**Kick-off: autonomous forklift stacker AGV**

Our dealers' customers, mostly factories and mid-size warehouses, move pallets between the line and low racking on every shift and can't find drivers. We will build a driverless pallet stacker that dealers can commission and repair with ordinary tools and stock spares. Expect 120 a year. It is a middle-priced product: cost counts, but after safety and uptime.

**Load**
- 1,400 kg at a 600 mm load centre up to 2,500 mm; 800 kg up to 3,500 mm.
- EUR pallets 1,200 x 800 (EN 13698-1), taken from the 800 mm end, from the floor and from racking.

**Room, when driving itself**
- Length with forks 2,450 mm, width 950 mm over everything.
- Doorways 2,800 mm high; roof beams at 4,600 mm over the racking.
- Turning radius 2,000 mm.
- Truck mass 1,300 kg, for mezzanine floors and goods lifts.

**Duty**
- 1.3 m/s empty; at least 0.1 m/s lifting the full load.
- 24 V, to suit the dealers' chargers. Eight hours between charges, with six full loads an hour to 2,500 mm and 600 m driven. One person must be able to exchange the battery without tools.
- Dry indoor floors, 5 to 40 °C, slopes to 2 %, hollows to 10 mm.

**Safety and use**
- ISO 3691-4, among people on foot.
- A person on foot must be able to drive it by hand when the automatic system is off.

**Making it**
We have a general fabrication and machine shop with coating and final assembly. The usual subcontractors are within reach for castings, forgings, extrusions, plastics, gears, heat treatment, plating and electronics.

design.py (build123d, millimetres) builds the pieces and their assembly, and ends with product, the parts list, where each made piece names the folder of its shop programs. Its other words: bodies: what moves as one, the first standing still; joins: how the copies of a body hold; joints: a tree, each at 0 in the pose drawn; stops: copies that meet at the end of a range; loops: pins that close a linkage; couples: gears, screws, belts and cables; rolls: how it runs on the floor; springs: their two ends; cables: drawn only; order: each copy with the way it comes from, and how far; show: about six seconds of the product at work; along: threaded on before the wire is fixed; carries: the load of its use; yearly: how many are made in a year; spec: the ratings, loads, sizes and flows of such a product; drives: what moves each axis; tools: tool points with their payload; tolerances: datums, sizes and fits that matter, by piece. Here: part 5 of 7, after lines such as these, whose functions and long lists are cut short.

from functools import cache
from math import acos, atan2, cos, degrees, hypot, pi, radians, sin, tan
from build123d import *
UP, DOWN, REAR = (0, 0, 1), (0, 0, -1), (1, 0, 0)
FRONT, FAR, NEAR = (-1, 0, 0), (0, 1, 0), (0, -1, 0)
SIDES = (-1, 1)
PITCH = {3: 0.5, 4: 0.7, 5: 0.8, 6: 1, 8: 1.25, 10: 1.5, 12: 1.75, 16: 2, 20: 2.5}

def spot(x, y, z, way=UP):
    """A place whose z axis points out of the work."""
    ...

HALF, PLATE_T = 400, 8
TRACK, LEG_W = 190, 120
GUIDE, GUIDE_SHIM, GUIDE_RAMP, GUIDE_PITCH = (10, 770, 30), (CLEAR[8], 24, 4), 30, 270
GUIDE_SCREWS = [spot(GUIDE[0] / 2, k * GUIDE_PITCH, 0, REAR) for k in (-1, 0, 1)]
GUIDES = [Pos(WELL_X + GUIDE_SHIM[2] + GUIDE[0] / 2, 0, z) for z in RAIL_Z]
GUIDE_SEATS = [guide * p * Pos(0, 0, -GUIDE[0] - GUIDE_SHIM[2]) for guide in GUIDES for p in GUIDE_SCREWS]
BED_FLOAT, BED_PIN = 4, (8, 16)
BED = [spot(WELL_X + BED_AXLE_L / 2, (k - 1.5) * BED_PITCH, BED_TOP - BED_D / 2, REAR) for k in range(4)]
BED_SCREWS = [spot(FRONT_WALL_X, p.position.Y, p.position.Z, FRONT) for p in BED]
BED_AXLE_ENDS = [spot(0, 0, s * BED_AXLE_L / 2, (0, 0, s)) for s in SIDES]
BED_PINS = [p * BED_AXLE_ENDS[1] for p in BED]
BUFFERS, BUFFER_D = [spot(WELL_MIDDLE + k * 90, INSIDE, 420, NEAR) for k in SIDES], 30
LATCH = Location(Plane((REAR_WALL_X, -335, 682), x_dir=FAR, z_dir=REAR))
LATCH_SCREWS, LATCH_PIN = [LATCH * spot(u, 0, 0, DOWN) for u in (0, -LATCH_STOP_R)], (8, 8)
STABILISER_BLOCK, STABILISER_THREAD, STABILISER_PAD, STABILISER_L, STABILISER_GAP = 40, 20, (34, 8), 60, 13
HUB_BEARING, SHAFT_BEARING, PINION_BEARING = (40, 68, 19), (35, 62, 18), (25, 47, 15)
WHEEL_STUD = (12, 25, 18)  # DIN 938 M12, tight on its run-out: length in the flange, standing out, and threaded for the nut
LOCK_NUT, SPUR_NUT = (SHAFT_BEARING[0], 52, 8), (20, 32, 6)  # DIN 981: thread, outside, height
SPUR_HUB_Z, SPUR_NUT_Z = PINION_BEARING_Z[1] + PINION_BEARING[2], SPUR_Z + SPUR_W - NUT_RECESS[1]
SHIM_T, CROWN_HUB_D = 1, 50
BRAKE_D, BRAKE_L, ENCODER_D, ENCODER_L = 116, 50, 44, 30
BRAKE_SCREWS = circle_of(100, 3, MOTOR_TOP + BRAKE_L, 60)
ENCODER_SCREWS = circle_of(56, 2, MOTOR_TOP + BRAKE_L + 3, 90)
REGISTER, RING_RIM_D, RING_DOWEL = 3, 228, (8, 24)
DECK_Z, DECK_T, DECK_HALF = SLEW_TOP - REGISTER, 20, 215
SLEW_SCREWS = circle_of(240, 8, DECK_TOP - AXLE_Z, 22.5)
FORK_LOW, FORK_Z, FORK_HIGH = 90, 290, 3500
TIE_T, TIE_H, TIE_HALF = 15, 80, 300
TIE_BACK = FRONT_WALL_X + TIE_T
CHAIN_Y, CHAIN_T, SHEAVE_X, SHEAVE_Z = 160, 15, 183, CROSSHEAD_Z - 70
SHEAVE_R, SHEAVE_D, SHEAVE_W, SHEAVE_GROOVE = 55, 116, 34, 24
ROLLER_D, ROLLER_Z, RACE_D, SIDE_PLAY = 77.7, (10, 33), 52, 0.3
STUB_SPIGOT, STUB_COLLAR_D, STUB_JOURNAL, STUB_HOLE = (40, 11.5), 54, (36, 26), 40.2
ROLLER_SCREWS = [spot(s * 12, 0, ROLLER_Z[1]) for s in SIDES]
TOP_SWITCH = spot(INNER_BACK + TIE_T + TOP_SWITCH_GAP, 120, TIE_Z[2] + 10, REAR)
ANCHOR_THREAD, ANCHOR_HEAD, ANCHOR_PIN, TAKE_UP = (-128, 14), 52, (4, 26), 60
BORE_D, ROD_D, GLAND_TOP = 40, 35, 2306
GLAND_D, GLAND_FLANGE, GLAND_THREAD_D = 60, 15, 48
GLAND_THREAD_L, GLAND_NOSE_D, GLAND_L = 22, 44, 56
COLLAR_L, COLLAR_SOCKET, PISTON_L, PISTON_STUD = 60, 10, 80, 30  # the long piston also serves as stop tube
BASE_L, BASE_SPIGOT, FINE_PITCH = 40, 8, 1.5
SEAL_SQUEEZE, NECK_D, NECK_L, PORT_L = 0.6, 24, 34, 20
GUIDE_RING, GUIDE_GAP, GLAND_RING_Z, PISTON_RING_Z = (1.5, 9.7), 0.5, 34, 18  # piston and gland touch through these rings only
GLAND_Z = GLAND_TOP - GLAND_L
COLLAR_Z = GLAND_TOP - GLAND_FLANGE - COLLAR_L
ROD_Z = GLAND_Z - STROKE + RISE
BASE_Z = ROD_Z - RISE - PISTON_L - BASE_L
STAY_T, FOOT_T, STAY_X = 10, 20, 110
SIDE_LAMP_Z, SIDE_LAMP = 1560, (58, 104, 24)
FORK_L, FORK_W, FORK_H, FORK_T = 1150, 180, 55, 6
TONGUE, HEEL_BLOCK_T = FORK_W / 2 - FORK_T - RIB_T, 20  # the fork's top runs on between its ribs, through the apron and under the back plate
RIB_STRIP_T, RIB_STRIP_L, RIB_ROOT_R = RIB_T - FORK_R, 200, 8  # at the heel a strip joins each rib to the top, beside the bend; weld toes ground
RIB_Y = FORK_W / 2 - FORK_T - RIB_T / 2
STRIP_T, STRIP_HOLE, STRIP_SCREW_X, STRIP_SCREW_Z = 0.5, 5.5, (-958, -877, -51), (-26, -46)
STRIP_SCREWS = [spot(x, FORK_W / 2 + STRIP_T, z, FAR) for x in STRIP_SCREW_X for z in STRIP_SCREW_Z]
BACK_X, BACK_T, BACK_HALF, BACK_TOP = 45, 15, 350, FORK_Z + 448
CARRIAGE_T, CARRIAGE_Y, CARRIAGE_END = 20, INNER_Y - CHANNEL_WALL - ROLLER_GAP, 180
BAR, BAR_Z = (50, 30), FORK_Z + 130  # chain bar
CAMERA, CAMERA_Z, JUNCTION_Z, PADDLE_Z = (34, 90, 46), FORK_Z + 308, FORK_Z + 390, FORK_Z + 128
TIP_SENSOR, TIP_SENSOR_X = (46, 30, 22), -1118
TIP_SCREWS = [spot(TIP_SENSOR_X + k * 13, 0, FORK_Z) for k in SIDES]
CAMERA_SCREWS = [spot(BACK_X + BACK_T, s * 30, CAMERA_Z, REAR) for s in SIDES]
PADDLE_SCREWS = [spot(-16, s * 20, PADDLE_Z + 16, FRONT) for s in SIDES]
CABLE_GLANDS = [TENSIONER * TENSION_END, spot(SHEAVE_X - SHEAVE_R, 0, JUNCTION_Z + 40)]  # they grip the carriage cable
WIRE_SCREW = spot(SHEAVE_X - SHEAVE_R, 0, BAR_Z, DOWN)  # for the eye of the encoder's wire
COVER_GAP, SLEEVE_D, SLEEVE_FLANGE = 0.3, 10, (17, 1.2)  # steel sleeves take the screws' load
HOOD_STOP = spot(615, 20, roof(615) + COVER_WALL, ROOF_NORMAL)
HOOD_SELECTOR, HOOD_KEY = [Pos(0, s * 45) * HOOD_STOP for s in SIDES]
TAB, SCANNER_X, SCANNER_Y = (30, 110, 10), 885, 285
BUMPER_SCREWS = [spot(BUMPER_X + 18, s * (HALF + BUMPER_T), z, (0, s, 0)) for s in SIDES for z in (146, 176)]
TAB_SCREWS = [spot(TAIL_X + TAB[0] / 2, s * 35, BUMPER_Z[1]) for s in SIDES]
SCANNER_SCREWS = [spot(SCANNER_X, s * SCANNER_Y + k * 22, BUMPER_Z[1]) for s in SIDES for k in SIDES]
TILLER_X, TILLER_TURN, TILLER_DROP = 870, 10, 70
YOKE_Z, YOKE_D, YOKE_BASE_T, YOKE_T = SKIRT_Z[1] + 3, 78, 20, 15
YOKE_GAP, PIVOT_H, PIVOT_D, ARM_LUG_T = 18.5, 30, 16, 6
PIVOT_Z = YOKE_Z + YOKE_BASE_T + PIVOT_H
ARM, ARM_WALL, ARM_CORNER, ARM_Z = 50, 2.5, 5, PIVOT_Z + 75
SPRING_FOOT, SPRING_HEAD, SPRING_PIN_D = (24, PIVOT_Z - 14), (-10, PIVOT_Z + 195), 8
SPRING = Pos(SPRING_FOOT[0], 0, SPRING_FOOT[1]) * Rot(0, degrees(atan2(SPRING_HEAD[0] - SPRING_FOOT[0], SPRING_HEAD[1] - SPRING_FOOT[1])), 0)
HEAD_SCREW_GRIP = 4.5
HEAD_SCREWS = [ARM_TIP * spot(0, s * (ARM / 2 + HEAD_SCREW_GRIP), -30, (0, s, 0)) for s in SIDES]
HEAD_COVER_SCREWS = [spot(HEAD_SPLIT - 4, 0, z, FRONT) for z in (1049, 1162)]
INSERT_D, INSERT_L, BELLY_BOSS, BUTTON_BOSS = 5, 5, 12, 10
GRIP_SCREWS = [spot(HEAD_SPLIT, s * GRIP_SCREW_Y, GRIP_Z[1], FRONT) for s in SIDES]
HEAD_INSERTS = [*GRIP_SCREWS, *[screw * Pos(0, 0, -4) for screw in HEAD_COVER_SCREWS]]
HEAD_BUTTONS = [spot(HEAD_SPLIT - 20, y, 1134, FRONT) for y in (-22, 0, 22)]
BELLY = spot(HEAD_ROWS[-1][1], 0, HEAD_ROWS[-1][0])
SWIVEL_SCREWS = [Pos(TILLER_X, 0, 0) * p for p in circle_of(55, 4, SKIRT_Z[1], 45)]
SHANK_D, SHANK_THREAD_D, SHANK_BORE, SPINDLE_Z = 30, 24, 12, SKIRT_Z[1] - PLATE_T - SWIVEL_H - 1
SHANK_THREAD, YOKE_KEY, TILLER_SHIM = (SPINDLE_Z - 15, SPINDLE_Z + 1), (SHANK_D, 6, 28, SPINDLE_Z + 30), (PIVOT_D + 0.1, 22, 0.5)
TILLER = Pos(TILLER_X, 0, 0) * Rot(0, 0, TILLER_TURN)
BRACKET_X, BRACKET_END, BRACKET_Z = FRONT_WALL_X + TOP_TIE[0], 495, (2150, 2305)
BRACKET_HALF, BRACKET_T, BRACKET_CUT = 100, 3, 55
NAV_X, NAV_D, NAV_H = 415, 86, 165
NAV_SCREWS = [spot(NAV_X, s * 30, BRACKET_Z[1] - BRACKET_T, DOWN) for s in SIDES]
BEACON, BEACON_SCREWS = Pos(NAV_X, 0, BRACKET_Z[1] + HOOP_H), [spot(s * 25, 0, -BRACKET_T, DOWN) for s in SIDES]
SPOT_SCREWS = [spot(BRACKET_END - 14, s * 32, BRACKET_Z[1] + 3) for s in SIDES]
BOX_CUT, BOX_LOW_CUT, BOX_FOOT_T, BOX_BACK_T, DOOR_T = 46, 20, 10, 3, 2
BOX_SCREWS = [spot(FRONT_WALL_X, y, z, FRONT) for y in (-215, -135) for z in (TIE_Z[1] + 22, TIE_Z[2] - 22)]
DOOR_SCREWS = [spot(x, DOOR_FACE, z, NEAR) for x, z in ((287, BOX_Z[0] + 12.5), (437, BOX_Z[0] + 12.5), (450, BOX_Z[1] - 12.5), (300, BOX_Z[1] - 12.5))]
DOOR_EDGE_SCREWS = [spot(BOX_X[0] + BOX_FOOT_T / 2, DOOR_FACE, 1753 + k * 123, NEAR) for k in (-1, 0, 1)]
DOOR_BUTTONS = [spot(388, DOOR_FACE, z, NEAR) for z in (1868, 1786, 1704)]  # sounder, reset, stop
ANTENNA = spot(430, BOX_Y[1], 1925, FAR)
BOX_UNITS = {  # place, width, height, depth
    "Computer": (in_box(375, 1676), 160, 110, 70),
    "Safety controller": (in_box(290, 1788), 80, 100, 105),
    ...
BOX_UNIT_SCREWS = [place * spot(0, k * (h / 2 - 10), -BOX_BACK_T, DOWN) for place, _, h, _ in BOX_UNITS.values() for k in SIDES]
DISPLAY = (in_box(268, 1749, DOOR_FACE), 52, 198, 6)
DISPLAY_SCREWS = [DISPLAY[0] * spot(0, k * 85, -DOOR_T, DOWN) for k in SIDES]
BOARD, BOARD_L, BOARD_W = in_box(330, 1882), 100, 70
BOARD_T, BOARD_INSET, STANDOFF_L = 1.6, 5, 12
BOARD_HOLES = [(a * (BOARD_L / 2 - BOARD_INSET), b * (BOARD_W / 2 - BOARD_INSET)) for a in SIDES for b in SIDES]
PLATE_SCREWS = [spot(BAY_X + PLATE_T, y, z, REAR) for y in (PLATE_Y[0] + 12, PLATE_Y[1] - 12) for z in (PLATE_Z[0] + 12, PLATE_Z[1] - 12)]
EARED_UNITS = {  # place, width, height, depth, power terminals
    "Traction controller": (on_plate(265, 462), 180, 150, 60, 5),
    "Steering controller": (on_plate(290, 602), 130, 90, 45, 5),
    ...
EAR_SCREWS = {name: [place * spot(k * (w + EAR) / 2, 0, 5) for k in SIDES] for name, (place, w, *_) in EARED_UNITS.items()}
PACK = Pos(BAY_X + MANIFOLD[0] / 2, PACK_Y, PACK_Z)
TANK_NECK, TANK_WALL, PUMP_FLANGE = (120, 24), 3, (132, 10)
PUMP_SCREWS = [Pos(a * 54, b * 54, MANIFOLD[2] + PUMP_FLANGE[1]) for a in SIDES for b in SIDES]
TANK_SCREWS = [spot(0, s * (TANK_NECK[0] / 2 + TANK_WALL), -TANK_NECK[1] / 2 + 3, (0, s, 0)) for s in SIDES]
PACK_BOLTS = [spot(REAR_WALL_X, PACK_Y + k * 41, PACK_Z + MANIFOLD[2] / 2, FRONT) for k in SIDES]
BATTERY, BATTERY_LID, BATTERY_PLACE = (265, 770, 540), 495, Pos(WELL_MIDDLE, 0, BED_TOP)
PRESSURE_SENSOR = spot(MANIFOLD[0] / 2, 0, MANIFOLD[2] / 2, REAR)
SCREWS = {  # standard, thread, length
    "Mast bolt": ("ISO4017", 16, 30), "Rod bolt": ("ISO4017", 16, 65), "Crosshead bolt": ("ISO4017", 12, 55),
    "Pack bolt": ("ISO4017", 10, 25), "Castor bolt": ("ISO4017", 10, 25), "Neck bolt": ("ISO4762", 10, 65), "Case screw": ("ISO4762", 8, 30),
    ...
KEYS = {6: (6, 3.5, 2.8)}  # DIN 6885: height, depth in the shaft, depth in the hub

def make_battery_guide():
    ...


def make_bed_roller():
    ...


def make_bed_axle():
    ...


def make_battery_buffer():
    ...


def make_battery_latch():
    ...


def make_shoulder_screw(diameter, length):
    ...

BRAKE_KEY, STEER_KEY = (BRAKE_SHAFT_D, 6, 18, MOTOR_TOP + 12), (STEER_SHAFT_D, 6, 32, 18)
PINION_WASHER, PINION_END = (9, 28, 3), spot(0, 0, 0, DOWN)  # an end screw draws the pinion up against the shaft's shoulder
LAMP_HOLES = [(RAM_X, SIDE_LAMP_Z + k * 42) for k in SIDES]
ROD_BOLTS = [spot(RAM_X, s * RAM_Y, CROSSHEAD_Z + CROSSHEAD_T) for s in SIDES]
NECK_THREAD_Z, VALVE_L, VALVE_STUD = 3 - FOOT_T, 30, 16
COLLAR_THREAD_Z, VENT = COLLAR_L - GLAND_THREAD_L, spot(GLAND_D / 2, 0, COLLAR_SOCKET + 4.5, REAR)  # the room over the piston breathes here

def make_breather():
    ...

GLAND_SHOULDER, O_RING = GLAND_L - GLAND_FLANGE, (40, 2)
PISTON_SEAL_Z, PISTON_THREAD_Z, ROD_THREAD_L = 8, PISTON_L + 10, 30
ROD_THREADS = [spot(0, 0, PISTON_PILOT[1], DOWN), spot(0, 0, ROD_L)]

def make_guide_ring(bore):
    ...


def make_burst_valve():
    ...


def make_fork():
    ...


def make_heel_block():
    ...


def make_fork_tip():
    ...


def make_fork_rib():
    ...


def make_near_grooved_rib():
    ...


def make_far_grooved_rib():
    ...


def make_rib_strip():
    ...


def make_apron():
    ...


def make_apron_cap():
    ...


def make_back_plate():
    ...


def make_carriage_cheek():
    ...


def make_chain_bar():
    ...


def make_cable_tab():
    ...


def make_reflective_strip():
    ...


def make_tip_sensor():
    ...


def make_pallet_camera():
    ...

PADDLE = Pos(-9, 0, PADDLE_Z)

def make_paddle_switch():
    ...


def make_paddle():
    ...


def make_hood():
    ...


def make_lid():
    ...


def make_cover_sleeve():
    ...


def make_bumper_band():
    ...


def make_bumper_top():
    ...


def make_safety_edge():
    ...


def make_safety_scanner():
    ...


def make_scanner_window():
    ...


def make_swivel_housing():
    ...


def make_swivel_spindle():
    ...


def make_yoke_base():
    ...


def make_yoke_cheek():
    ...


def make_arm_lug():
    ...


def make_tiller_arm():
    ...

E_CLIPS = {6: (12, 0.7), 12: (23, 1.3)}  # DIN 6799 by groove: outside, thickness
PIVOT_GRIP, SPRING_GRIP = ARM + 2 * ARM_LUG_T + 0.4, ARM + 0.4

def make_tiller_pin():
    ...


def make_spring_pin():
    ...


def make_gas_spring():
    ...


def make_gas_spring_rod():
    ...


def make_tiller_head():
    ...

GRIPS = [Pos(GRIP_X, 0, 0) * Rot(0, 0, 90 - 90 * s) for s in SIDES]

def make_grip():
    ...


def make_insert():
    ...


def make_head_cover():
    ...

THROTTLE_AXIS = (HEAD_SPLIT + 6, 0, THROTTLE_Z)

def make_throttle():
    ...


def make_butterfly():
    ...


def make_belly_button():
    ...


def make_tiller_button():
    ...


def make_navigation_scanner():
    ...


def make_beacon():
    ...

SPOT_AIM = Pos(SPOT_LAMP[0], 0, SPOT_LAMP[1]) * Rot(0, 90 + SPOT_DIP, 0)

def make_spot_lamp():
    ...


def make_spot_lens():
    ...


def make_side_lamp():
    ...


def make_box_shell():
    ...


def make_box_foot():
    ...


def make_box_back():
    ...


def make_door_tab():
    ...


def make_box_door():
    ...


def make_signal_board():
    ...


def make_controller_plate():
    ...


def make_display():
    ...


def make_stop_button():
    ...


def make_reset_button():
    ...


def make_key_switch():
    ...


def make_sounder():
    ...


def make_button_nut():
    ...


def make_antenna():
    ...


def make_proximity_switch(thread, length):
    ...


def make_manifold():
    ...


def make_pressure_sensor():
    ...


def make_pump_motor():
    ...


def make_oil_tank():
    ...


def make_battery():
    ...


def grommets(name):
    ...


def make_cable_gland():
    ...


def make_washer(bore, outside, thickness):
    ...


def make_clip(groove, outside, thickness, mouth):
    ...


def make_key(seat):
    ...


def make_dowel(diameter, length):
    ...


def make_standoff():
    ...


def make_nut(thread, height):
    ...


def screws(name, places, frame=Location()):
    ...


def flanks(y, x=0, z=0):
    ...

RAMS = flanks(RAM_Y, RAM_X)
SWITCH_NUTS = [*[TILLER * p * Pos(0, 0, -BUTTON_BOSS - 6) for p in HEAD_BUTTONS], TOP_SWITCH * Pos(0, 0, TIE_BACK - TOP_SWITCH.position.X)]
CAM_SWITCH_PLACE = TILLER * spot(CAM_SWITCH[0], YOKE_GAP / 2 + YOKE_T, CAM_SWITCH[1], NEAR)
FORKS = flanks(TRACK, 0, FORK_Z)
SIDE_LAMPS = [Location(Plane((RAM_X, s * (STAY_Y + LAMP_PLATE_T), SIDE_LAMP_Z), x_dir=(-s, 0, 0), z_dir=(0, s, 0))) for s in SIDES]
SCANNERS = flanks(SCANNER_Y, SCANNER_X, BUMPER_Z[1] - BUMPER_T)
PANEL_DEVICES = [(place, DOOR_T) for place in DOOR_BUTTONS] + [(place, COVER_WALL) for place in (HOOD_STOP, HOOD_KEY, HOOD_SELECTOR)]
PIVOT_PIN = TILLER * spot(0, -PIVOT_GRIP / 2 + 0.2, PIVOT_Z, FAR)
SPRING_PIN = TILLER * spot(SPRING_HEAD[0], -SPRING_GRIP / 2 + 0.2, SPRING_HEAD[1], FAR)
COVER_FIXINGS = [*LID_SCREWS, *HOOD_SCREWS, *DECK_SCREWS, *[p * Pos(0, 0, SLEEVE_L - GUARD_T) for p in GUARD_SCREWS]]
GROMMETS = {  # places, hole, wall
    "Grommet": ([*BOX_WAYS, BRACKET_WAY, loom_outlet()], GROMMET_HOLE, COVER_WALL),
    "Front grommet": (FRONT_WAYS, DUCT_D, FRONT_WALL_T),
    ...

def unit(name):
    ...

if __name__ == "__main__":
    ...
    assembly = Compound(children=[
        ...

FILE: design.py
        *[p * Pos(0, 0, ROD_Z - PISTON_L + PISTON_RING_Z) * make_guide_ring(BORE_D - 2 * GUIDE_RING[0]) for p in RAMS],  # Piston guide ring
        *[p * Pos(0, 0, GLAND_Z + GLAND_RING_Z) * make_guide_ring(ROD_D) for p in RAMS],  # Rod guide ring
        *[p * Pos(0, 0, COLLAR_Z) * VENT * make_breather() for p in RAMS],  # Cylinder breather
        *[p * spot(0, 0, BASE_Z - FOOT_T, DOWN) * make_nut(NECK_D, 12) for p in RAMS],  # Cylinder nut
        *[p * Pos(0, 0, BASE_Z - NECK_L) * make_burst_valve() for p in RAMS],  # Hose-burst valve
        *screws("Rod bolt", ROD_BOLTS),  # Rod bolt

        Location() * make_apron(),  # Apron-1
        Location() * make_apron_cap(),  # Apron cap-1
        Location() * make_back_plate(),  # Back plate-1
        *[p * make_carriage_cheek() for p in flanks(CARRIAGE_Y - CARRIAGE_T / 2)],  # Carriage cheek
        Pos(SHEAVE_X - SHEAVE_R, 0, BAR_Z) * make_chain_bar(),  # Chain bar-1
        *screws("Wire screw", [WIRE_SCREW]),  # Wire screw
        CABLE_GLANDS[1] * make_cable_tab(),  # Cable tab-1
        *[p * make_cable_gland() for p in CABLE_GLANDS],  # Cable gland
        *[p * make_fork() for p in FORKS],  # Fork
        *[p * make_fork_tip() for p in FORKS],  # Fork tip
        *[p * make_fork_rib() for p in flanks(TRACK + RIB_Y)],  # Fork rib
        Pos(0, RIB_Y - TRACK, 0) * make_near_grooved_rib(),  # Near grooved rib-1
        Pos(0, TRACK - RIB_Y, 0) * make_far_grooved_rib(),  # Far grooved rib-1
        *[Pos(0, s * TRACK + k * (TONGUE + RIB_STRIP_T / 2), 0) * make_rib_strip() for s in SIDES for k in SIDES],  # Rib strip
        *[p * make_heel_block() for p in FORKS],  # Heel block
        *[p * make_reflective_strip() for p in flanks(TRACK + (FORK_W + STRIP_T) / 2, 0, FORK_Z)],  # Reflective strip
        *screws("Strip screw", [fork * spot(p.position.X, s * p.position.Y, p.position.Z, (0, s, 0)) for s, fork in zip(SIDES, FORKS) for p in STRIP_SCREWS]),  # Strip screw
        *[p * Pos(TIP_SENSOR_X, 0, -FORK_T) * make_tip_sensor() for p in FORKS],  # Fork tip sensor
        *screws("Tip screw", [side_of * p for side_of in flanks(TRACK) for p in TIP_SCREWS]),  # Tip screw
        Pos(BACK_X, 0, CAMERA_Z) * make_pallet_camera(),  # Pallet camera-1
        *screws("Camera screw", CAMERA_SCREWS),  # Camera screw
        PADDLE * make_paddle_switch(),  # Load switch-1
        PADDLE * make_paddle(),  # Load paddle-1
        *screws("Paddle screw", PADDLE_SCREWS),  # Paddle screw

        BATTERY_PLACE * make_battery(),  # Battery-1
        *[p * make_bed_axle() for p in BED],  # Bed axle
        *[p * make_bed_roller() for p in BED],  # Bed roller
        *screws("Bed screw", BED_SCREWS),  # Bed screw
        *[p * make_shoulder_screw(*BED_PIN) for p in BED_PINS],  # Bed shoulder screw
        *[p * make_battery_guide() for p in GUIDES],  # Battery guide
        *[p * make_washer(*GUIDE_SHIM) for p in GUIDE_SEATS],  # Guide shim
        *screws("Guide screw", [guide * p for guide in GUIDES for p in GUIDE_SCREWS]),  # Guide screw
        *[p * make_battery_buffer() for p in BUFFERS],  # Battery buffer
        LATCH * make_battery_latch(),  # Battery latch-1
        *[p * make_shoulder_screw(*LATCH_PIN) for p in LATCH_SCREWS],  # Latch screw

        PACK * make_manifold(),  # Pump manifold-1
        PACK * make_pump_motor(),  # Pump motor-1
        PACK * make_oil_tank(),  # Oil tank-1
        PACK * PRESSURE_SENSOR * make_pressure_sensor(),  # Pressure sensor-1
        *screws("Pump screw", PUMP_SCREWS, PACK),  # Pump screw
        *screws("Tank screw", TANK_SCREWS, PACK),  # Tank screw
        *screws("Pack bolt", PACK_BOLTS),  # Pack bolt
        Location() * make_controller_plate(),  # Controller plate-1
        *screws("Plate screw", PLATE_SCREWS),  # Plate screw
        unit("Traction controller"),  # Traction controller-1
        unit("Steering controller"),  # Steering controller-1
        unit("Main contactor"),  # Main contactor-1
        unit("Safety contactor"),  # Safety contactor-1
        unit("Safety module"),  # Safety module-1
        unit("Pump fuse"),  # Pump fuse-1
        unit("Main fuse"),  # Main fuse-1
        unit("DC converter"),  # DC converter-1
        unit("Battery plug"),  # Battery plug-1
        unit("Branch fuses"),  # Branch fuses-1
        unit("Charge contactor"),  # Charge contactor-1
        unit("Precharge relay"),  # Precharge relay-1
        unit("Horn"),  # Horn-1
        unit("Distribution box"),  # Distribution box-1
        unit("Junction box"),  # Junction box-1
        unit("Height encoder"),  # Height encoder-1
        unit("Charging contacts"),  # Charging contacts-1
        *screws("Ear screw", [p for places in EAR_SCREWS.values() for p in places]),  # Ear screw

        Location() * make_hood(),  # Hood-1
        Location() * make_lid(),  # Lid-1
        *[p * make_cover_sleeve() for p in COVER_FIXINGS],  # Cover sleeve
        *screws("Hood screw", [p * Pos(0, 0, SLEEVE_FLANGE[1]) for p in COVER_FIXINGS]),  # Hood screw
        Location() * make_bumper_band(),  # Bumper band-1
        Location() * make_bumper_top(),  # Bumper top-1
        Location() * make_safety_edge(),  # Safety edge-1
        *screws("Bumper screw", BUMPER_SCREWS + TAB_SCREWS),  # Bumper screw
        *[p * make_safety_scanner() for p in SCANNERS],  # Safety scanner
        *[p * make_scanner_window() for p in SCANNERS],  # Scanner window
        *screws("Scanner screw", SCANNER_SCREWS + NAV_SCREWS),  # Scanner screw

        Pos(TILLER_X, 0, 0) * make_swivel_housing(),  # Swivel housing-1
        *screws("Swivel screw", SWIVEL_SCREWS),  # Swivel screw
        TILLER * make_swivel_spindle(),  # Swivel spindle-1
        TILLER * make_yoke_base(),  # Yoke base-1
        *[TILLER * p * make_yoke_cheek() for p in flanks((YOKE_GAP + YOKE_T) / 2)],  # Yoke cheek
        TILLER * make_key(YOKE_KEY),  # Yoke key-1
        TILLER * spot(0, 0, SPINDLE_Z, DOWN) * make_nut(SHANK_THREAD_D, 12),  # Yoke nut-1
        *[TILLER * spot(0, s * ARM / 2, PIVOT_Z, (0, -s, 0)) * make_washer(*TILLER_SHIM) for s in SIDES],  # Tiller shim
        CAM_SWITCH_PLACE * make_proximity_switch(8, YOKE_T + 4),  # Tiller switch-1
        CAM_SWITCH_PLACE * Pos(0, 0, YOKE_T) * make_nut(8, 4),  # Tiller switch nut-1
        TILLER * spot(SPRING_FOOT[0], -20, SPRING_FOOT[1], FAR) * make_dowel(SPRING_PIN_D, 40),  # Spring dowel-1
        TILLER * make_tiller_arm(),  # Tiller arm-1
        *[TILLER * p * Pos(0, 0, -HEAD_SCREW_GRIP - ARM_WALL) * make_door_tab() for p in HEAD_SCREWS],  # Screw tab
        *[TILLER * p * make_arm_lug() for p in flanks((ARM + ARM_LUG_T) / 2, 0, PIVOT_Z)],  # Arm lug
        PIVOT_PIN * make_tiller_pin(),  # Tiller pin-1
        PIVOT_PIN * Pos(0, 0, PIVOT_GRIP) * make_clip(12, *E_CLIPS[12], 10.3),  # Tiller pin clip-1
        SPRING_PIN * make_spring_pin(),  # Spring pin-1
        SPRING_PIN * Pos(0, 0, SPRING_GRIP) * make_clip(6, *E_CLIPS[6], 5.3),  # Spring pin clip-1
        TILLER * SPRING * make_gas_spring(),  # Gas spring-1
        TILLER * SPRING * make_gas_spring_rod(),  # Gas spring rod-1
        TILLER * make_tiller_head(),  # Tiller head-1
        *screws("Head screw", HEAD_SCREWS, TILLER),  # Head screw
        *[TILLER * p * make_grip() for p in GRIPS],  # Grip
        *screws("Grip screw", GRIP_SCREWS, TILLER),  # Grip screw
        *[TILLER * p * make_insert() for p in HEAD_INSERTS],  # Threaded insert
        TILLER * BELLY * Pos(0, 0, -BELLY_BOSS - 8) * make_nut(16, 8),  # Belly nut-1
        *[p * make_nut(12, 6) for p in SWITCH_NUTS],  # Switch nut
        TILLER * make_head_cover(),  # Head cover-1
        *screws("Head cover screw", HEAD_COVER_SCREWS, TILLER),  # Head cover screw
        TILLER * Pos(*THROTTLE_AXIS) * make_throttle(),  # Throttle-1
        TILLER * Pos(*THROTTLE_AXIS) * make_butterfly(),  # Butterfly-1
        TILLER * BELLY * make_belly_button(),  # Belly button-1
        *[TILLER * p * make_tiller_button() for p in HEAD_BUTTONS],  # Tiller button

        Pos(NAV_X, 0, BRACKET_Z[1]) * make_navigation_scanner(),  # Navigation scanner-1
        BEACON * make_beacon(),  # Beacon-1
        *screws("Beacon screw", BEACON_SCREWS, BEACON),  # Beacon screw
        Location() * make_spot_lamp(),  # Spot lamp-1
        SPOT_AIM * make_spot_lens(),  # Spot lens-1
        *screws("Spot screw", SPOT_SCREWS),  # Spot screw
        *[p * spot(0, 0, -3 - BRACKET_T, DOWN) * make_nut(5, 4.7) for p in SPOT_SCREWS],  # Spot nut
        *[p * make_side_lamp() for p in SIDE_LAMPS],  # Side lamp
        *screws("Lamp screw", [p * Pos(0, z - SIDE_LAMP_Z, 6) for p in SIDE_LAMPS for _, z in LAMP_HOLES]),  # Lamp screw

        Location() * make_box_shell(),  # Box shell-1
        Location() * make_box_foot(),  # Box foot-1
        Location() * make_box_back(),  # Box back-1
        *[p * Pos(0, 0, -DOOR_T) * make_door_tab() for p in DOOR_SCREWS],  # Door tab
        Location() * make_box_door(),  # Box door-1
        *screws("Door screw", DOOR_SCREWS + DOOR_EDGE_SCREWS),  # Door screw
        *screws("Box screw", BOX_SCREWS),  # Box screw
        unit("Computer"),  # Computer-1
        unit("Safety controller"),  # Safety controller-1
        unit("Motion controller"),  # Motion controller-1
        unit("Network switch"),  # Network switch-1
        unit("Wireless client"),  # Wireless client-1
        unit("Inertial sensor"),  # Inertial sensor-1
        *screws("Unit screw", BOX_UNIT_SCREWS),  # Unit screw
        *grommets("Grommet"),  # Grommet
        *grommets("Front grommet"),  # Front grommet
        *grommets("Rear grommet"),  # Rear grommet
        *grommets("Deck grommet"),  # Deck grommet
        *grommets("Skirt grommet"),  # Skirt grommet
        *grommets("Carriage grommet"),  # Carriage grommet
        ANTENNA * make_antenna(),  # Antenna-1
        ANTENNA * spot(0, 0, -BOX_BACK_T, DOWN) * make_nut(6, 3),  # Antenna nut-1
        *[BOARD * Pos(*p, -BOX_BACK_T) * make_standoff() for p in BOARD_HOLES],  # Standoff
        BOARD * Pos(0, 0, STANDOFF_L - BOX_BACK_T) * make_signal_board(),  # Signal board-1
        *screws("Board screw", [Pos(*p, STANDOFF_L - BOX_BACK_T + BOARD_T) for p in BOARD_HOLES], BOARD),  # Board screw
        DISPLAY[0] * make_display(),  # Display-1
        *screws("Display screw", DISPLAY_SCREWS),  # Display screw
        DOOR_BUTTONS[0] * make_sounder(),  # Sounder-1
        DOOR_BUTTONS[1] * make_reset_button(),  # Reset button-1
        *[p * make_stop_button() for p in (DOOR_BUTTONS[2], HOOD_STOP)],  # Emergency stop button
        HOOD_KEY * make_key_switch(),  # Key switch-1
        HOOD_SELECTOR * make_key_switch(),  # Mode selector-1
        *[p * Pos(0, 0, -wall) * make_button_nut() for p, wall in PANEL_DEVICES],  # Button nut
    ])


# The product

S235, S355, C45, IRON = "mild steel S235", "structural steel S355", "steel C45", "ductile iron"
GEAR_STEEL, TURNING_STEEL, SHEET_STEEL = "case-hardening steel 16MnCr5", "free-cutting steel 11SMnPb30", "steel DC01"
WHITE, BLACK, DARK, RED = "#ececee paint", "#3a3c3f paint", "#34373a plastic", "#c0281e plastic"


def made(material, finish, *names):
    return {name: {"folder": name.lower().replace(" ", "_"), "material": material, "finish": finish} for name in names}


def bought(what, finish="steel", grams=None, threads=(), **more):
    return {"bought": what, "finish": finish, **({"grams": grams} if grams else {}), **({"threads": list(threads)} if threads else {}), **more}


def thread(d, places, depth, start=0, male=False, pitch=None):
    return [{"male": male, "d": d, "pitch": pitch or PITCH[d], "from": list((p * Pos(0, 0, -start)).position),
             "to": list((p * Pos(0, 0, -start - depth)).position)} for p in places]


def stud(d, z0, z1, pitch=None):
    return thread(d, [Pos(0, 0, z0)], z0 - z1, male=True, pitch=pitch)


def rings(name, what, inner_grams=None, outer_grams=None):
    return {f"{name} inner": bought(what, grams=inner_grams), f"{name} outer": bought(what, grams=outer_grams)}


def n(name, first, last=None):
    """Copies 1 to first, or first to last."""
    return [f"{name}-{k}" for k in (range(first, last + 1) if last else range(1, first + 1))]


def one(*names):
    return [f"{name}-1" for name in names]


def nth(k, *names):
    return [f"{name}-{k}" for name in names]


def way_of(place):
    return list(Plane(place).z_dir)


def back(way):
    return [-v for v in way]


def ear_screws(name):
    k = 2 * list(EARED_UNITS).index(name)
    return n("Ear screw", k + 1, k + 2)


MOTOR_NAME = "AC traction motor 24 V 1.5 kW 5 Nm, 20 Nm peak, with temperature sensor, terminal board and a shaft bored for a plug-in pinion"
STEERING_NAME = "steering gear motor 24 V 400 W, 43 Nm at the output of its planetary reducer 40:1, with absolute encoder"
ANGLE_NAME = "two-channel multiturn absolute safety encoder 24 V, with a backlash-free measuring pinion m 2.5, 16 teeth"
WHEEL_NAME = "drive wheel 230 x 75, polyurethane on a cast-iron centre"
BRAKE_NAME, SLEW_NAME = "spring-applied brake 24 V 16 Nm", "sealed four-point slewing bearing 175 x 260 x 32"
CASTOR_NAME = "sprung swivel castor 125 x 40, polyurethane, adjustable in height; swing arm with 1 kN of preload, 70 N/mm, 15 mm of travel and end stops"
SWIVEL_NAME = "tiller swivel bearing unit with keyed hollow spindle, two-channel angle sensor, friction brake and end stops"
GAS_NAME, THROTTLE_NAME = "gas spring 22/10, stroke 50, 900 N", "butterfly throttle, Hall sensor 5 V, spring-centred, with end stops"
PADDLE_NAME = "pallet load switch 24 V with sprung paddle"
ROLLER_NAME = "combined mast roller bearing 77.7 x 23 with side roller and shims, sealed and greased for life"
BED_NAME = "conveyor roller 32 x 265 on sealed ball bearings, axle ends tapped M6, 1.6 kN"
SCANNER_NAME, SPOT_NAME = "safety laser scanner 24 V 4 W, 275 degrees", "blue LED spot lamp 24 V 10 W"
BUTTON_THREAD = stud(22, 0, -16, 1)
UNIT_NAMES = {
    "Computer": ("fanless industrial computer 24 V 35 W", 1400), "Safety controller": ("two-channel safety controller 24 V 5 W", 450),
    "Motion controller": ("vehicle motion controller with CAN, 24 V 6 W", 400),
    "Network switch": ("Ethernet switch, 8 ports, 24 V 4 W", 300), "Wireless client": ("WLAN client 24 V 4 W with antenna socket", 180),
    "Inertial sensor": ("inertial sensor with CAN, 24 V 1 W", 40),
}
EARED_NAMES = {
    "Traction controller": ("AC traction controller 24 V 250 A with CAN and coil drivers", "aluminium", 1900),
    "Steering controller": ("steering controller 24 V 70 A with CAN", "aluminium", 700),
    **{name: ("contactor 24 V 400 A with mirror contact", "black plastic", 900) for name in ("Main contactor", "Safety contactor")},
    "Main fuse": ("fuse 300 A in holder", "black plastic", 220), "Pump fuse": ("fuse 200 A in holder", "black plastic", 150),
    "Safety module": ("two-channel safety input and output module with speed, angle and height monitor, 24 V 6 W, keyed sockets", "yellow plastic", 450),
    "DC converter": ("isolated converter 24 V to 24 V 240 W with on/off input", "aluminium", 500),
    "Branch fuses": ("fuse block with three fuses, 100 A, 50 A and 15 A", "black plastic", 160),
    "Charge contactor": ("charge contactor 24 V 100 A", "black plastic", 350),
    "Precharge relay": ("precharge relay 24 V 10 A with its resistor, 10 ohm 50 W", "black plastic", 120),
    "Battery plug": ("floating drawer connector 350 A with eight signal contacts that part first, for the battery", "red plastic", 500),
    "Horn": ("horn 24 V 30 W", "brass", 250),
    "Junction box": ("sensor junction box, six M12 sockets", "black plastic", 150),
    "Distribution box": ("distribution box 24 V with six fuses and keyed sockets", "grey plastic", 220),
    "Height encoder": ("two-channel absolute draw-wire safety encoder 4 m, 24 V", "black plastic", 900),
    "Charging contacts": ("charging contact plate 24 V 100 A", "copper", 600),
}

pieces = {
    **made(S355, WHITE, "Base beam", "Leg cheek", "Leg nose", "Front bulkhead", "Tiller shelf"),
    **made(S235, WHITE, "Rear bulkhead", "Battery floor", "Battery rail", "Near side panel", "Far side panel", "Sill", "Rear skirt",
           "Castor shelf", "Deck web", "Deck",
           "Rocker stop", "Steering stop", "Stabiliser block", "Cover bridge", "Bumper tab", "Bumper band", "Bumper top", "Box foot", "Door tab"),
    **made(SHEET_STEEL, WHITE, "Box shell", "Box back", "Box door"),
    **made(S355, BLACK, "Outer upright", "Near inner upright", "Far inner upright", "Mast lip", "Head plate", "Top tie", "Mast lug", "Mast cap", "Crosshead",
           "Sheave hanger", "Cylinder foot",
           "Cylinder barrel", "Cylinder base", "Cylinder collar", "Fork", "Fork tip", "Fork rib", "Near grooved rib", "Far grooved rib", "Rib strip",
           "Heel block", "Apron", "Back plate", "Carriage cheek", "Chain bar", "Yoke base", "Arm lug"),
    **made(S235, BLACK, "Lower tie", "Middle tie", "Upper tie", "Inner tie", "Cylinder stay", "Cylinder shield", "Lamp plate", "Bracket plate",
           "Scanner bracket", "Scanner hoop", "Apron cap",
           "Cable tab", "Cable keeper", "Yoke cheek", "Tiller arm"),
    "Screw tab": {"folder": "door_tab", "material": S235, "finish": BLACK},
    **made(S355, "zinc steel", "Rocker", "Battery latch"),
    **made(S235, "zinc steel", "Pulley spacer", "Battery guide"),
    **made(TURNING_STEEL, "zinc steel", "Axle spacer", "Sheave spacer", "Tension sleeve", "Bracket spacer"),
    **made("spring steel", "steel", "Tension spring"),
    **made(TURNING_STEEL, "steel", "Crown spacer", "Pinion spacer", "Cup spacer"),
    **made(C45, "blackened steel", "Rocker pin", "Load axle", "Sheave", "Tiller pin", "Spring pin", "Ring gear", "Steering pinion"),
    **made("alloy steel 42CrMo4", "steel", "Wheel shaft"),
    **made(GEAR_STEEL, "steel", "Spur wheel", "Motor pinion"),
    **made("hardened shaft steel", "steel", "Sheave shaft"),
    **made(C45, "chrome", "Piston rod"),
    **made("cast iron", "grey paint", "Bevel case"),
    **made(IRON, "grey paint", "Bearing cover"),
    **made("aluminium 6061-T6", "grey paint", "Spur case"),
    **made(S355, "grey paint", "Turntable"),
    **made(IRON, "blackened steel", "Gland", "Piston"),
    **made("phosphor bronze", "bronze", "Wear pad"),
    **made("acetal (POM)", "black plastic", "Cable pulley", "Track wiper"),
    **made("ABS", DARK, "Hood", "Lid"),
    **made("PA12", DARK, "Tiller head", "Head cover"),
    **made(S235, "black paint", "Grip"),
    **made("PC", "clear", "Mast guard"),
    **made("aluminium 5052-H32", "aluminium", "Controller plate"),
    **made("FR4", "green", "Signal board"),

    **{name: {"bought": f"{standard} M{d}x{length}"} for name, (standard, d, length) in SCREWS.items()},
    "Wheel nut": {"bought": "ISO4032 M12"}, "Anchor nut": {"bought": "ISO4032 M16"}, "Anchor lock nut": {"bought": "ISO4035 M16"},
    "Wheel stud": bought("stud DIN 938 M12 x 25, class 10.9", "blackened steel", 30,
                         stud(12, 0, -WHEEL_STUD[0]) + stud(12, WHEEL_STUD[1], WHEEL_STUD[1] - WHEEL_STUD[2])),
    "Stabiliser nut": {"bought": "ISO4035 M20"},
    "Stabiliser": bought("rigid levelling foot M20 x 60, steel pad 34 with flats, 40 kN", "blackened steel", 190,
                         stud(STABILISER_THREAD, STABILISER_PAD[1] + STABILISER_L, STABILISER_PAD[1])),
    "Belly nut": {"bought": "ISO4035 M16"}, "Spot nut": {"bought": "ISO4032 M5"}, "Antenna nut": {"bought": "ISO4035 M6x0.75"},
    "Switch nut": {"bought": "ISO4035 M12x1"}, "Tiller switch nut": {"bought": "ISO4035 M8x1"},
    "Threaded insert": {"bought": f"INSERT M4x{INSERT_L}"},
    "Case dowel": {"bought": "ISO2338 6x16"}, "Spring dowel": {"bought": "ISO2338 8x40"}, "Mast dowel": {"bought": "ISO2338 20x30"},
    "Ring dowel": {"bought": "ISO2338 8x24"}, "Standoff": {"bought": f"STANDOFF M3x{STANDOFF_L}"},
    "Tension clip": {"bought": "DIN6799 12"},
    "Tiller pin clip": {"bought": "DIN6799 12"}, "Spring pin clip": {"bought": "DIN6799 6"}, "Gland O-ring": {"bought": "ORING 40x2", "material": "rubber NBR"},
    "Cover sleeve": bought("flanged spacer sleeve for M6, 10 x 3.6", "blackened steel"),
    **{name: bought(f"cable grommet for a {hole} mm hole in a wall of {wall}", "black rubber", material="rubber NBR")
       for name, (_, hole, wall) in GROMMETS.items()},
    "Oil plug": bought("screw plug DIN 908 M10 x 1 with sealing ring", "zinc steel", 7, stud(10, 0, -8, 1)),
    "Filler plug": bought("screw plug DIN 908 M10 x 1 with sealing ring", "zinc steel", 7, stud(10, 0, -8, 1)),
    "Gearbox breather": bought("breather M8 x 1 on a riser of 70, with sealing ring", "brass", 35, stud(8, 0, -8, 1)),
    "Circlip": bought("retaining ring (spring clip) DIN 471 25 x 1.2", "blackened steel", 2, material="spring steel", flexible=True),
    **{name: bought(f"pack of shim rings DIN 988, bore {bore}, {SHIM_T} thick, made up in steps of 0.05")
       for name, bore in (("Crown shim", SHAFT_BEARING[0]), ("Pinion shim", PINION_BEARING[0]))},
    "Tiller shim": bought("shim ring DIN 988 16 x 22 x 0.5"), "Pinion washer": bought("washer ISO 7094 9 x 28 x 3", "zinc steel"),
    "Guide shim": bought("pack of shim washers 9 x 24, 4 thick, made up in steps of 0.5", "zinc steel"),
    **{name: bought(f"parallel key DIN 6885 A {w} x {KEYS[w][0]} x {length}")
       for name, (_, w, length, _) in {"Brake key": BRAKE_KEY, "Steering key": STEER_KEY, "Yoke key": YOKE_KEY}.items()},
    **{name: bought(f"lock nut {size} M{d} x {pitch}", grams=grams, threads=thread(d, [Pos(0, 0, height)], height, pitch=pitch))
       for name, size, (d, _, height), pitch, grams in (("Lock nut", "KM7", LOCK_NUT, FINE_PITCH, 60), ("Spur nut", "KM4", SPUR_NUT, 1, 20))},
    "Wheel bearing inner": {"bought": "BEARING 6204"}, "Wheel bearing outer": {"bought": "BEARING 6204"},
    "Roller stub": bought("weld-on stub 40 x 11.5 of a combined roller", grams=400, threads=thread(5, ROLLER_SCREWS, 12, ROLLER_Z[1] - STUB_JOURNAL[1]), material=S355),
    "Roller": bought(ROLLER_NAME, grams=450), "Roller bearing inner": bought(ROLLER_NAME, grams=250),
    **rings("Sheave bearing", "sealed and greased sheave bearing SL04 5005-PP, 25 x 47 x 30", 90, 150),
    **rings("Shaft bearing", "taper roller bearing 32007, 35 x 62 x 18", 90, 130),
    **rings("Hub bearing", "taper roller bearing 32008, 40 x 68 x 19", 110, 160),
    **rings("Pinion bearing", "taper roller bearing 32005, 25 x 47 x 15", 45, 65),
    **{name: bought(what, "black rubber", grams, material="rubber NBR") for name, what, grams in (
        ("Wheel seal", "shaft seal 50 x 68 x 8", 22), ("Motor seal", "shaft seal 28 x 40 x 7", 8), ("End cap", "sealing cap 62 x 8", 20),
        ("Rod seal", "rod seal 35 x 43 x 6", 4), ("Wiper", "wiper ring 35 x 43 x 4", 3))},
    "Piston seal": bought("piston seal 40 x 34 x 6, polyurethane 95 Shore A, 400 bar", "black rubber", 4, material="rubber PU"),
    **{name: bought(f"split guide ring {size} x 9.7, filled PTFE", "#6b4a2f plastic", material="PTFE", flexible=True)
       for name, size in (("Piston guide ring", "37 x 40"), ("Rod guide ring", "35 x 38"))},
    "Load wheel": bought("load wheel 85 x 70, polyurethane on a steel core", "#5a4a3c plastic", 1100),
    "Wheel rim": bought(WHEEL_NAME, "grey paint", 4700), "Drive tyre": bought(WHEEL_NAME, "#5a4a3c plastic", 1200),
    "Castor plate": bought(CASTOR_NAME, "zinc steel", 1450),
    "Castor fork": bought(CASTOR_NAME, "zinc steel", 2400), "Castor arm": bought(CASTOR_NAME, "zinc steel", 300),
    "Castor wheel": bought(CASTOR_NAME, "#5a4a3c plastic", 1500),
    "Crown wheel": bought("spiral crown wheel m 3.5, 49 teeth, case-hardened, with a splined bore of 38 teeth", grams=2700),
    "Bevel pinion": bought("spiral bevel pinion shaft m 3.5, 9 teeth, case-hardened, with a spline ISO 14 6 x 21 x 25", grams=450,
                           threads=stud(SPUR_NUT[0], SPUR_NUT_Z + SPUR_NUT[2] + 1, SPUR_NUT_Z - 1, 1)),
    "Traction stator": bought(MOTOR_NAME, "black paint", 13500, thread(6, BRAKE_SCREWS, 14, BRAKE_L)),
    "Traction rotor": bought(MOTOR_NAME, grams=7000),
    "Brake body": bought(BRAKE_NAME, "zinc steel", 2600, thread(4, ENCODER_SCREWS, 10, 3)), "Brake disc": bought(BRAKE_NAME, grams=200),
    "Motor encoder": bought("two-channel hollow-shaft safety encoder 24 V", "black plastic", 120),
    "Slewing inner ring": bought(SLEW_NAME, grams=2700),
    "Slewing outer ring": bought(SLEW_NAME, grams=3400, threads=thread(8, SLEW_SCREWS, 20, DECK_T - REGISTER)),
    "Steering motor": bought(STEERING_NAME, "black paint", 4600), "Steering shaft": bought(STEERING_NAME, grams=340, threads=thread(8, [PINION_END], 19.5, 0.5)),
    "Steering encoder": bought(ANGLE_NAME, "aluminium", 380), "Encoder pinion": bought(ANGLE_NAME, grams=140),
    "Proximity switch": bought("inductive switch M12, 24 V, range 4 mm", "nickel", 40, stud(12, 70, 0, 1)),
    "Tiller switch": bought("inductive switch M8, 24 V, range 2 mm", "nickel", 5, stud(8, YOKE_T + 4, 0, 1)),
    "Chain anchor": bought("anchor bolt M16 with its chain pin, for leaf chain BL534", "zinc steel", 310, stud(16, *ANCHOR_THREAD[::-1])),
    "Anchor pin": bought("spring pin ISO 8752 4 x 26", "blackened steel", material="spring steel"),
    "Hose-burst valve": bought("hose-burst valve M16 x 1.5, 12 l/min, with its face seal", "zinc steel", 130, stud(16, VALVE_STUD, 0, FINE_PITCH)),
    "Cylinder breather": bought("sintered breather M5", "brass", 2, stud(5, 0, -5)), "Cylinder nut": {"bought": "ISO4035 M24x1.5"},
    "Yoke nut": {"bought": "ISO4035 M24x1.5"}, "Cable gland": {"bought": "GLAND M16"},
    "Pump manifold": bought("manifold with gear pump 3 cc, 175 bar relief, check valve and proportional lowering valve 24 V", "aluminium", 6500,
                            thread(10, [PACK.inverse() * p for p in PACK_BOLTS], 22, PLATE_T) + thread(6, PUMP_SCREWS, 14, PUMP_FLANGE[1])
                            + thread(6, TANK_SCREWS, 12, TANK_WALL) + thread(12, [PRESSURE_SENSOR], 14, pitch=FINE_PITCH)),
    "Pump motor": bought("DC pump motor 24 V 3 kW with contactor and suppressor", "black paint", 12500),
    "Oil tank": bought("oil tank 7 l with filler and breather", "white plastic", 750),
    "Battery": bought("lithium iron phosphate battery 24 V 210 Ah with BMS, fuse, thermistors and drawer connector, in a ballasted steel case",
                      "#c9cacd paint", 150000),
    "Bed roller": bought(BED_NAME, "zinc steel", 480), "Bed axle": bought(BED_NAME, grams=250, threads=thread(6, BED_AXLE_ENDS, 15)),
    "Battery buffer": bought("rubber buffer 30 x 7 with a stud M6", "black rubber", 15, stud(6, 0, -PLATE_T), material="rubber NBR"),
    **{name: bought(f"shoulder screw ISO 7379 {d} x {length}, M6", "blackened steel", threads=stud(6, 0, -9.5))
       for name, (d, length) in (("Latch screw", LATCH_PIN), ("Bed shoulder screw", BED_PIN))},
    "Pressure sensor": bought("two-channel pressure sensor 250 bar, 24 V, M12 x 1.5, with its seal", "nickel", 70, stud(12, 0, -12, FINE_PITCH)),
    **{name: bought(what, finish, grams) for name, (what, finish, grams) in EARED_NAMES.items()},
    **{name: bought(what, "dark grey paint", grams, thread(4, [spot(0, k * (BOX_UNITS[name][2] / 2 - 10), 0, DOWN) for k in SIDES], 8))
       for name, (what, grams) in UNIT_NAMES.items()},
    "Antenna": bought("WLAN antenna", "black plastic", 20, stud(6, 0, -8, 0.75)),
    "Display": bought("status display 24 V 3 W", "#b8b8c0 plastic", 120, thread(4, [DISPLAY[0].inverse() * p for p in DISPLAY_SCREWS], 5, DOOR_T)),
    "Sounder": bought("flashing sounder 24 V 3 W, 22 mm", RED, 90, BUTTON_THREAD),
    "Reset button": bought("reset push button 24 V, 22 mm", "#9cc4a8 plastic", 40, BUTTON_THREAD),
    "Emergency stop button": bought("emergency stop button 24 V, two contacts, 22 mm", RED, 60, BUTTON_THREAD),
    "Key switch": bought("key switch 24 V, two contacts, 22 mm", "black plastic", 60, BUTTON_THREAD),
    "Mode selector": bought("key selector switch 24 V, automatic and manual, two opposite contacts, key free in both, 22 mm", "black plastic", 60, BUTTON_THREAD),
    "Button nut": bought("fixing nut M22 x 1", "black plastic", 3, thread(22, [Location()], 6, pitch=1)),
    "Navigation scanner": bought("navigation lidar 24 V 10 W, 360 degrees", "#707274 plastic", 1200,
                                 thread(5, [spot(0, p.position.Y, 0, DOWN) for p in NAV_SCREWS], 10)),
    "Beacon": bought("LED beacon 24 V 3 W", RED, 120, thread(5, BEACON_SCREWS, 11, BRACKET_T)), "Side lamp": bought("LED signal lamp 24 V 2 W", RED, 70),
    "Spot lamp": bought(SPOT_NAME, "black paint", 450), "Spot lens": bought(SPOT_NAME, "#1f48c8 plastic", 60),
    "Safety scanner": bought(SCANNER_NAME, "dark grey plastic", 600, thread(5, [Pos(0, p.position.Y + SCANNER_Y) for p in SCANNER_SCREWS[:2]], 10)),
    "Scanner window": bought(SCANNER_NAME, "black plastic", 70),
    "Safety edge": bought("self-adhesive safety contact edge 18 x 36, 24 V", "black rubber", 350, material="rubber EPDM"),
    "Reflective strip": bought("self-adhesive retroreflective strip 40 mm", "white plastic", 20),
    "Fork tip sensor": bought("photoelectric sensor 24 V 1 W", "black plastic", 50, thread(5, [Pos(p.position.X - TIP_SENSOR_X, 0) for p in TIP_SCREWS], 14)),
    "Pallet camera": bought("3D pallet camera 24 V 8 W", "black plastic", 300, thread(5, [spot(0, p.position.Y, 0, REAR) for p in CAMERA_SCREWS], 9)),
    "Load switch": bought(PADDLE_NAME, "black plastic", 80), "Load paddle": bought(PADDLE_NAME, BLACK, 250),
    "Swivel housing": bought(SWIVEL_NAME, "aluminium", 450, thread(5, [Pos(-TILLER_X, 0, 0) * p for p in SWIVEL_SCREWS], 12, PLATE_T)),
    "Swivel spindle": bought(SWIVEL_NAME, "blackened steel", 260),
    "Gas spring": bought(GAS_NAME, "black paint", 150), "Gas spring rod": bought(GAS_NAME, "chrome", 80),
    "Throttle": bought(THROTTLE_NAME, "black plastic", 60), "Butterfly": bought(THROTTLE_NAME, RED, 70),
    "Belly button": bought("belly switch 24 V with sprung paddle, two opposite contacts", RED, 90, stud(16, 0, -25)),
    "Tiller button": bought("push button M12, 24 V", "grey plastic", 8, stud(12, 0, -18, 1)),
}
for name, threads in {  # the threads of the cylinders and of the yoke, and the fine one of the mast switch
    "Gland": stud(GLAND_THREAD_D, GLAND_SHOULDER - 4, GLAND_SHOULDER - GLAND_THREAD_L, FINE_PITCH),
    "Cylinder collar": thread(GLAND_THREAD_D, [Pos(0, 0, COLLAR_L)], GLAND_THREAD_L, pitch=FINE_PITCH),
    "Cylinder base": stud(NECK_D, NECK_THREAD_Z, -NECK_L, FINE_PITCH) + thread(16, [spot(0, 0, -NECK_L, DOWN)], PORT_L, pitch=FINE_PITCH),
    "Piston": stud(16, PISTON_L + PISTON_STUD, PISTON_THREAD_Z), "Piston rod": thread(16, ROD_THREADS, ROD_THREAD_L),
    "Yoke base": stud(SHANK_THREAD_D, *SHANK_THREAD[::-1], FINE_PITCH),
    "Upper tie": thread(12, [spot(TIE_BACK, TOP_SWITCH.position.Y, TOP_SWITCH.position.Z, REAR)], TIE_T, pitch=1),
}.items():
    pieces[name]["threads"] = threads


def roller_fixings(first, last):
    return [*n("Roller stub", first, last), *n("Roller bearing inner", first, last), *n("Roller screw", 2 * first - 1, 2 * last)]


def anchor_parts(first, last):
    return [c for name in ("Chain anchor", "Anchor lock nut", "Anchor nut", "Anchor pin") for c in n(name, first, last)]


RIBS = ["Fork rib-1", "Near grooved rib-1", "Far grooved rib-1", "Fork rib-2"]
bodies = {
    "frame": ["Base beam-1"],
    "inner mast": [*one("Near inner upright", "Far inner upright", "Crosshead", "Cable keeper", "Sheave shaft"), *n("Mast lip", 2), *n("Inner tie", 2), *n("Mast cap", 2),
                   *n("Crosshead bolt", 4), *n("Sheave hanger", 4),
                   *n("Pin screw", 5, 6), *n("Circlip", 2), *n("Sheave spacer", 4), *n("Pulley spacer", 2), *n("Sheave bearing inner", 2), *roller_fixings(3, 4),
                   *n("Piston rod", 2), *n("Piston", 2), *n("Piston seal", 2), *n("Piston guide ring", 2), *n("Rod bolt", 2)],

    "carriage": [*one("Apron", "Apron cap", "Back plate", "Chain bar", "Wire screw", "Cable tab", "Pallet camera", "Load switch", "Junction box"),
                 "Cable gland-2", "Carriage grommet-1", *n("Carriage cheek", 2), *n("Fork", 2), *n("Fork tip", 2), *RIBS,
                 *n("Rib strip", 4), *n("Heel block", 2), *n("Reflective strip", 2), *n("Strip screw", 12),
                 *n("Fork tip sensor", 2), *n("Tip screw", 4), *n("Camera screw", 2), *n("Paddle screw", 2), *ear_screws("Junction box"),
                 *roller_fixings(5, 8), *anchor_parts(3, 4)],
    "paddle": ["Load paddle-1"],
    "battery": ["Battery-1"], "battery latch": ["Battery latch-1"], **{f"bed roller {k}": [f"Bed roller-{k}"] for k in range(1, len(BED) + 1)},
    **{f"roller {k}": [f"Roller-{k}"] for k in range(1, 9)},
    **{f"sheave {k}": nth(k, "Sheave", "Sheave bearing outer") for k in (1, 2)},
    "cable pulley": ["Cable pulley-1"],
    "tensioner": one("Tension sleeve", "Tension clip", "Cable gland"),
    "drive unit": [*one("Bevel case", "Bearing cover", "Oil plug", "Filler plug", "End cap", "Wheel seal", "Spur case", "Turntable", "Motor seal",
                        "Traction stator", "Brake body", "Motor encoder", "Ring gear", "Slewing inner ring", "Gearbox breather"), *n("Ring dowel", 2),
                   *n("Cover screw", 8), *one("Hub bearing outer", "Shaft bearing outer", "Cup spacer"), *n("Pinion bearing outer", 2), *n("Neck bolt", 4),
                   *n("Case dowel", 2), *n("Case screw", 6), *n("Motor screw", 4), *n("Brake screw", 3), *n("Encoder screw", 2), *n("Ring screw", 8)],
    "drive wheel": [*one("Wheel shaft", "Crown spacer", "Crown wheel", "Crown shim", "Lock nut", "Wheel rim", "Drive tyre", "Hub bearing inner", "Shaft bearing inner"),
                    *n("Wheel stud", 5), *n("Wheel nut", 5)],
    "pinion shaft": [*one("Bevel pinion", "Pinion shim", "Pinion spacer", "Spur wheel", "Spur nut"), *n("Pinion bearing inner", 2)],
    "rotor": one("Traction rotor", "Motor pinion", "Brake disc", "Brake key"),
    "steering pinion": one("Steering shaft", "Steering pinion", "Steering key", "Pinion washer", "Pinion screw"), "encoder pinion": ["Encoder pinion-1"],
    **{f"rocker {k}": [*n("Rocker", 2 * k - 1, 2 * k), *n("Load axle", 2 * k - 1, 2 * k), *n("Axle spacer", 4 * k - 3, 4 * k),
                       *n("Wheel bearing inner", 4 * k - 3, 4 * k)] for k in (1, 2)},
    **{f"load wheel {k}": [f"Load wheel-{k}", *n("Wheel bearing outer", 2 * k - 1, 2 * k)] for k in range(1, 5)},
    **{f"castor {k}": [f"Castor fork-{k}"] for k in (1, 2)}, **{f"castor arm {k}": [f"Castor arm-{k}"] for k in (1, 2)},
    **{f"castor wheel {k}": [f"Castor wheel-{k}"] for k in (1, 2)},
    "yoke": [*one("Swivel spindle", "Yoke base", "Yoke key", "Yoke nut", "Tiller switch", "Tiller switch nut", "Spring dowel"), *n("Yoke cheek", 2)],
    "tiller": [*one("Tiller arm", "Tiller pin", "Tiller pin clip", "Spring pin", "Spring pin clip", "Tiller head", "Head cover", "Throttle", "Belly button"),
               *n("Arm lug", 2), *n("Tiller shim", 2), *n("Screw tab", 5, 6), *n("Head screw", 2), *n("Grip", 2), *n("Grip screw", 2),
               *n("Threaded insert", 4), "Belly nut-1", *n("Switch nut", 3), *n("Head cover screw", 2), *n("Tiller button", 3)],
    "gas spring": ["Gas spring-1"], "gas spring rod": ["Gas spring rod-1"], "butterfly": ["Butterfly-1"],
}


def joined(how, copies, others):
    """Each copy to the other of the same rank, or all of them to one."""
    others = [others] * len(copies) if isinstance(others, str) else others
    return [[a, b, how] for a, b in zip(copies, others, strict=True)]


def twice(copies):
    return [c for c in copies for _ in range(2)]


OUTERS, INNERS, PANELS = n("Outer upright", 2), one("Near inner upright", "Far inner upright"), one("Near side panel", "Far side panel")
joins = [
    # MAG welds
    *joined("weld", [*n("Leg cheek", 4), "Front bulkhead-1", "Sill-1"], "Base beam-1"),
    *joined("weld", n("Leg cheek", 4), twice(n("Leg nose", 2))),
    *joined("weld", n("Rocker stop", 4), n("Leg cheek", 4)),
    *joined("weld", ["Battery floor-1", *PANELS], "Front bulkhead-1"), *joined("weld", [*n("Battery rail", 2), *n("Stabiliser block", 2)], "Rear bulkhead-1"),
    *joined("weld", n("Stabiliser block", 2), "Sill-1"),
    *joined("weld", [*PANELS, *n("Castor shelf", 2), *n("Deck web", 2), *one("Battery floor", "Sill", "Deck", "Cover bridge")], "Rear bulkhead-1"),
    *joined("weld", [*PANELS, *one("Tiller shelf", "Bumper tab")], "Rear skirt-1"), *joined("weld", n("Castor shelf", 2), PANELS),
    *joined("weld", n("Deck web", 2), n("Castor shelf", 2)),
    *joined("weld", [*n("Deck web", 2), *n("Steering stop", 2)], "Deck-1"), *joined("weld", ["Bumper top-1"], "Bumper band-1"),
    *[join for tie_bar in one("Lower tie", "Middle tie", "Upper tie", "Top tie") for join in joined("weld", OUTERS, tie_bar)],
    *joined("weld", [*n("Head plate", 2), *n("Mast lug", 4), *n("Cylinder stay", 6), *n("Cylinder foot", 2), *n("Screw tab", 4)], OUTERS * 9),
    *joined("weld", n("Lamp plate", 2), n("Cylinder stay", 3, 4)),
    *joined("weld", one("Bracket plate", "Scanner bracket", "Scanner hoop"), one("Top tie", "Bracket plate", "Scanner bracket")),
    *joined("weld", [*n("Mast lip", 2), *n("Mast cap", 2), *twice(n("Inner tie", 2))], INNERS * 4),
    *joined("weld", [*n("Sheave hanger", 4), "Cable keeper-1"], "Crosshead-1"),
    *joined("weld", n("Roller stub", 8), [*n("Head plate", 2), *INNERS, *twice(n("Carriage cheek", 2))]),
    *joined("weld", [*n("Cylinder base", 2), *n("Cylinder collar", 2)], n("Cylinder barrel", 2) * 2),
    *joined("weld", [*n("Fork", 2), *RIBS, *n("Heel block", 2), "Apron cap-1"], "Apron-1"),
    *joined("weld", [*n("Fork", 2), *RIBS, *n("Carriage cheek", 2), *one("Apron cap", "Cable tab")], "Back plate-1"),
    *joined("weld", RIBS, twice(n("Fork", 2))), *joined("weld", RIBS, twice(n("Heel block", 2))),
    *joined("weld", [*n("Fork tip", 2), *n("Heel block", 2)], n("Fork", 2) * 2),
    *joined("weld", n("Rib strip", 4) * 2, RIBS + twice(n("Fork", 2))), *joined("weld", n("Carriage cheek", 2), "Chain bar-1"),
    *joined("weld", n("Yoke cheek", 2), "Yoke base-1"), *joined("weld", [*n("Arm lug", 2), *n("Screw tab", 5, 6)], "Tiller arm-1"),
    *joined("weld", [*one("Box foot", "Box back"), *n("Door tab", 4)], "Box shell-1"),
    # Press fits
    *joined("press", n("Wheel bearing outer", 8), twice(n("Load wheel", 4))), *joined("press", n("Sheave bearing outer", 2), n("Sheave", 2)),
    *joined("press", n("Anchor pin", 4), n("Chain anchor", 4)),
    *joined("press", one("Hub bearing outer", "Wheel seal", "Pinion bearing outer") + ["Pinion bearing outer-2"], "Bevel case-1"),
    *joined("press", one("Shaft bearing outer", "End cap"), "Bearing cover-1"), *joined("press", one("Hub bearing inner", "Shaft bearing inner"), "Wheel shaft-1"),
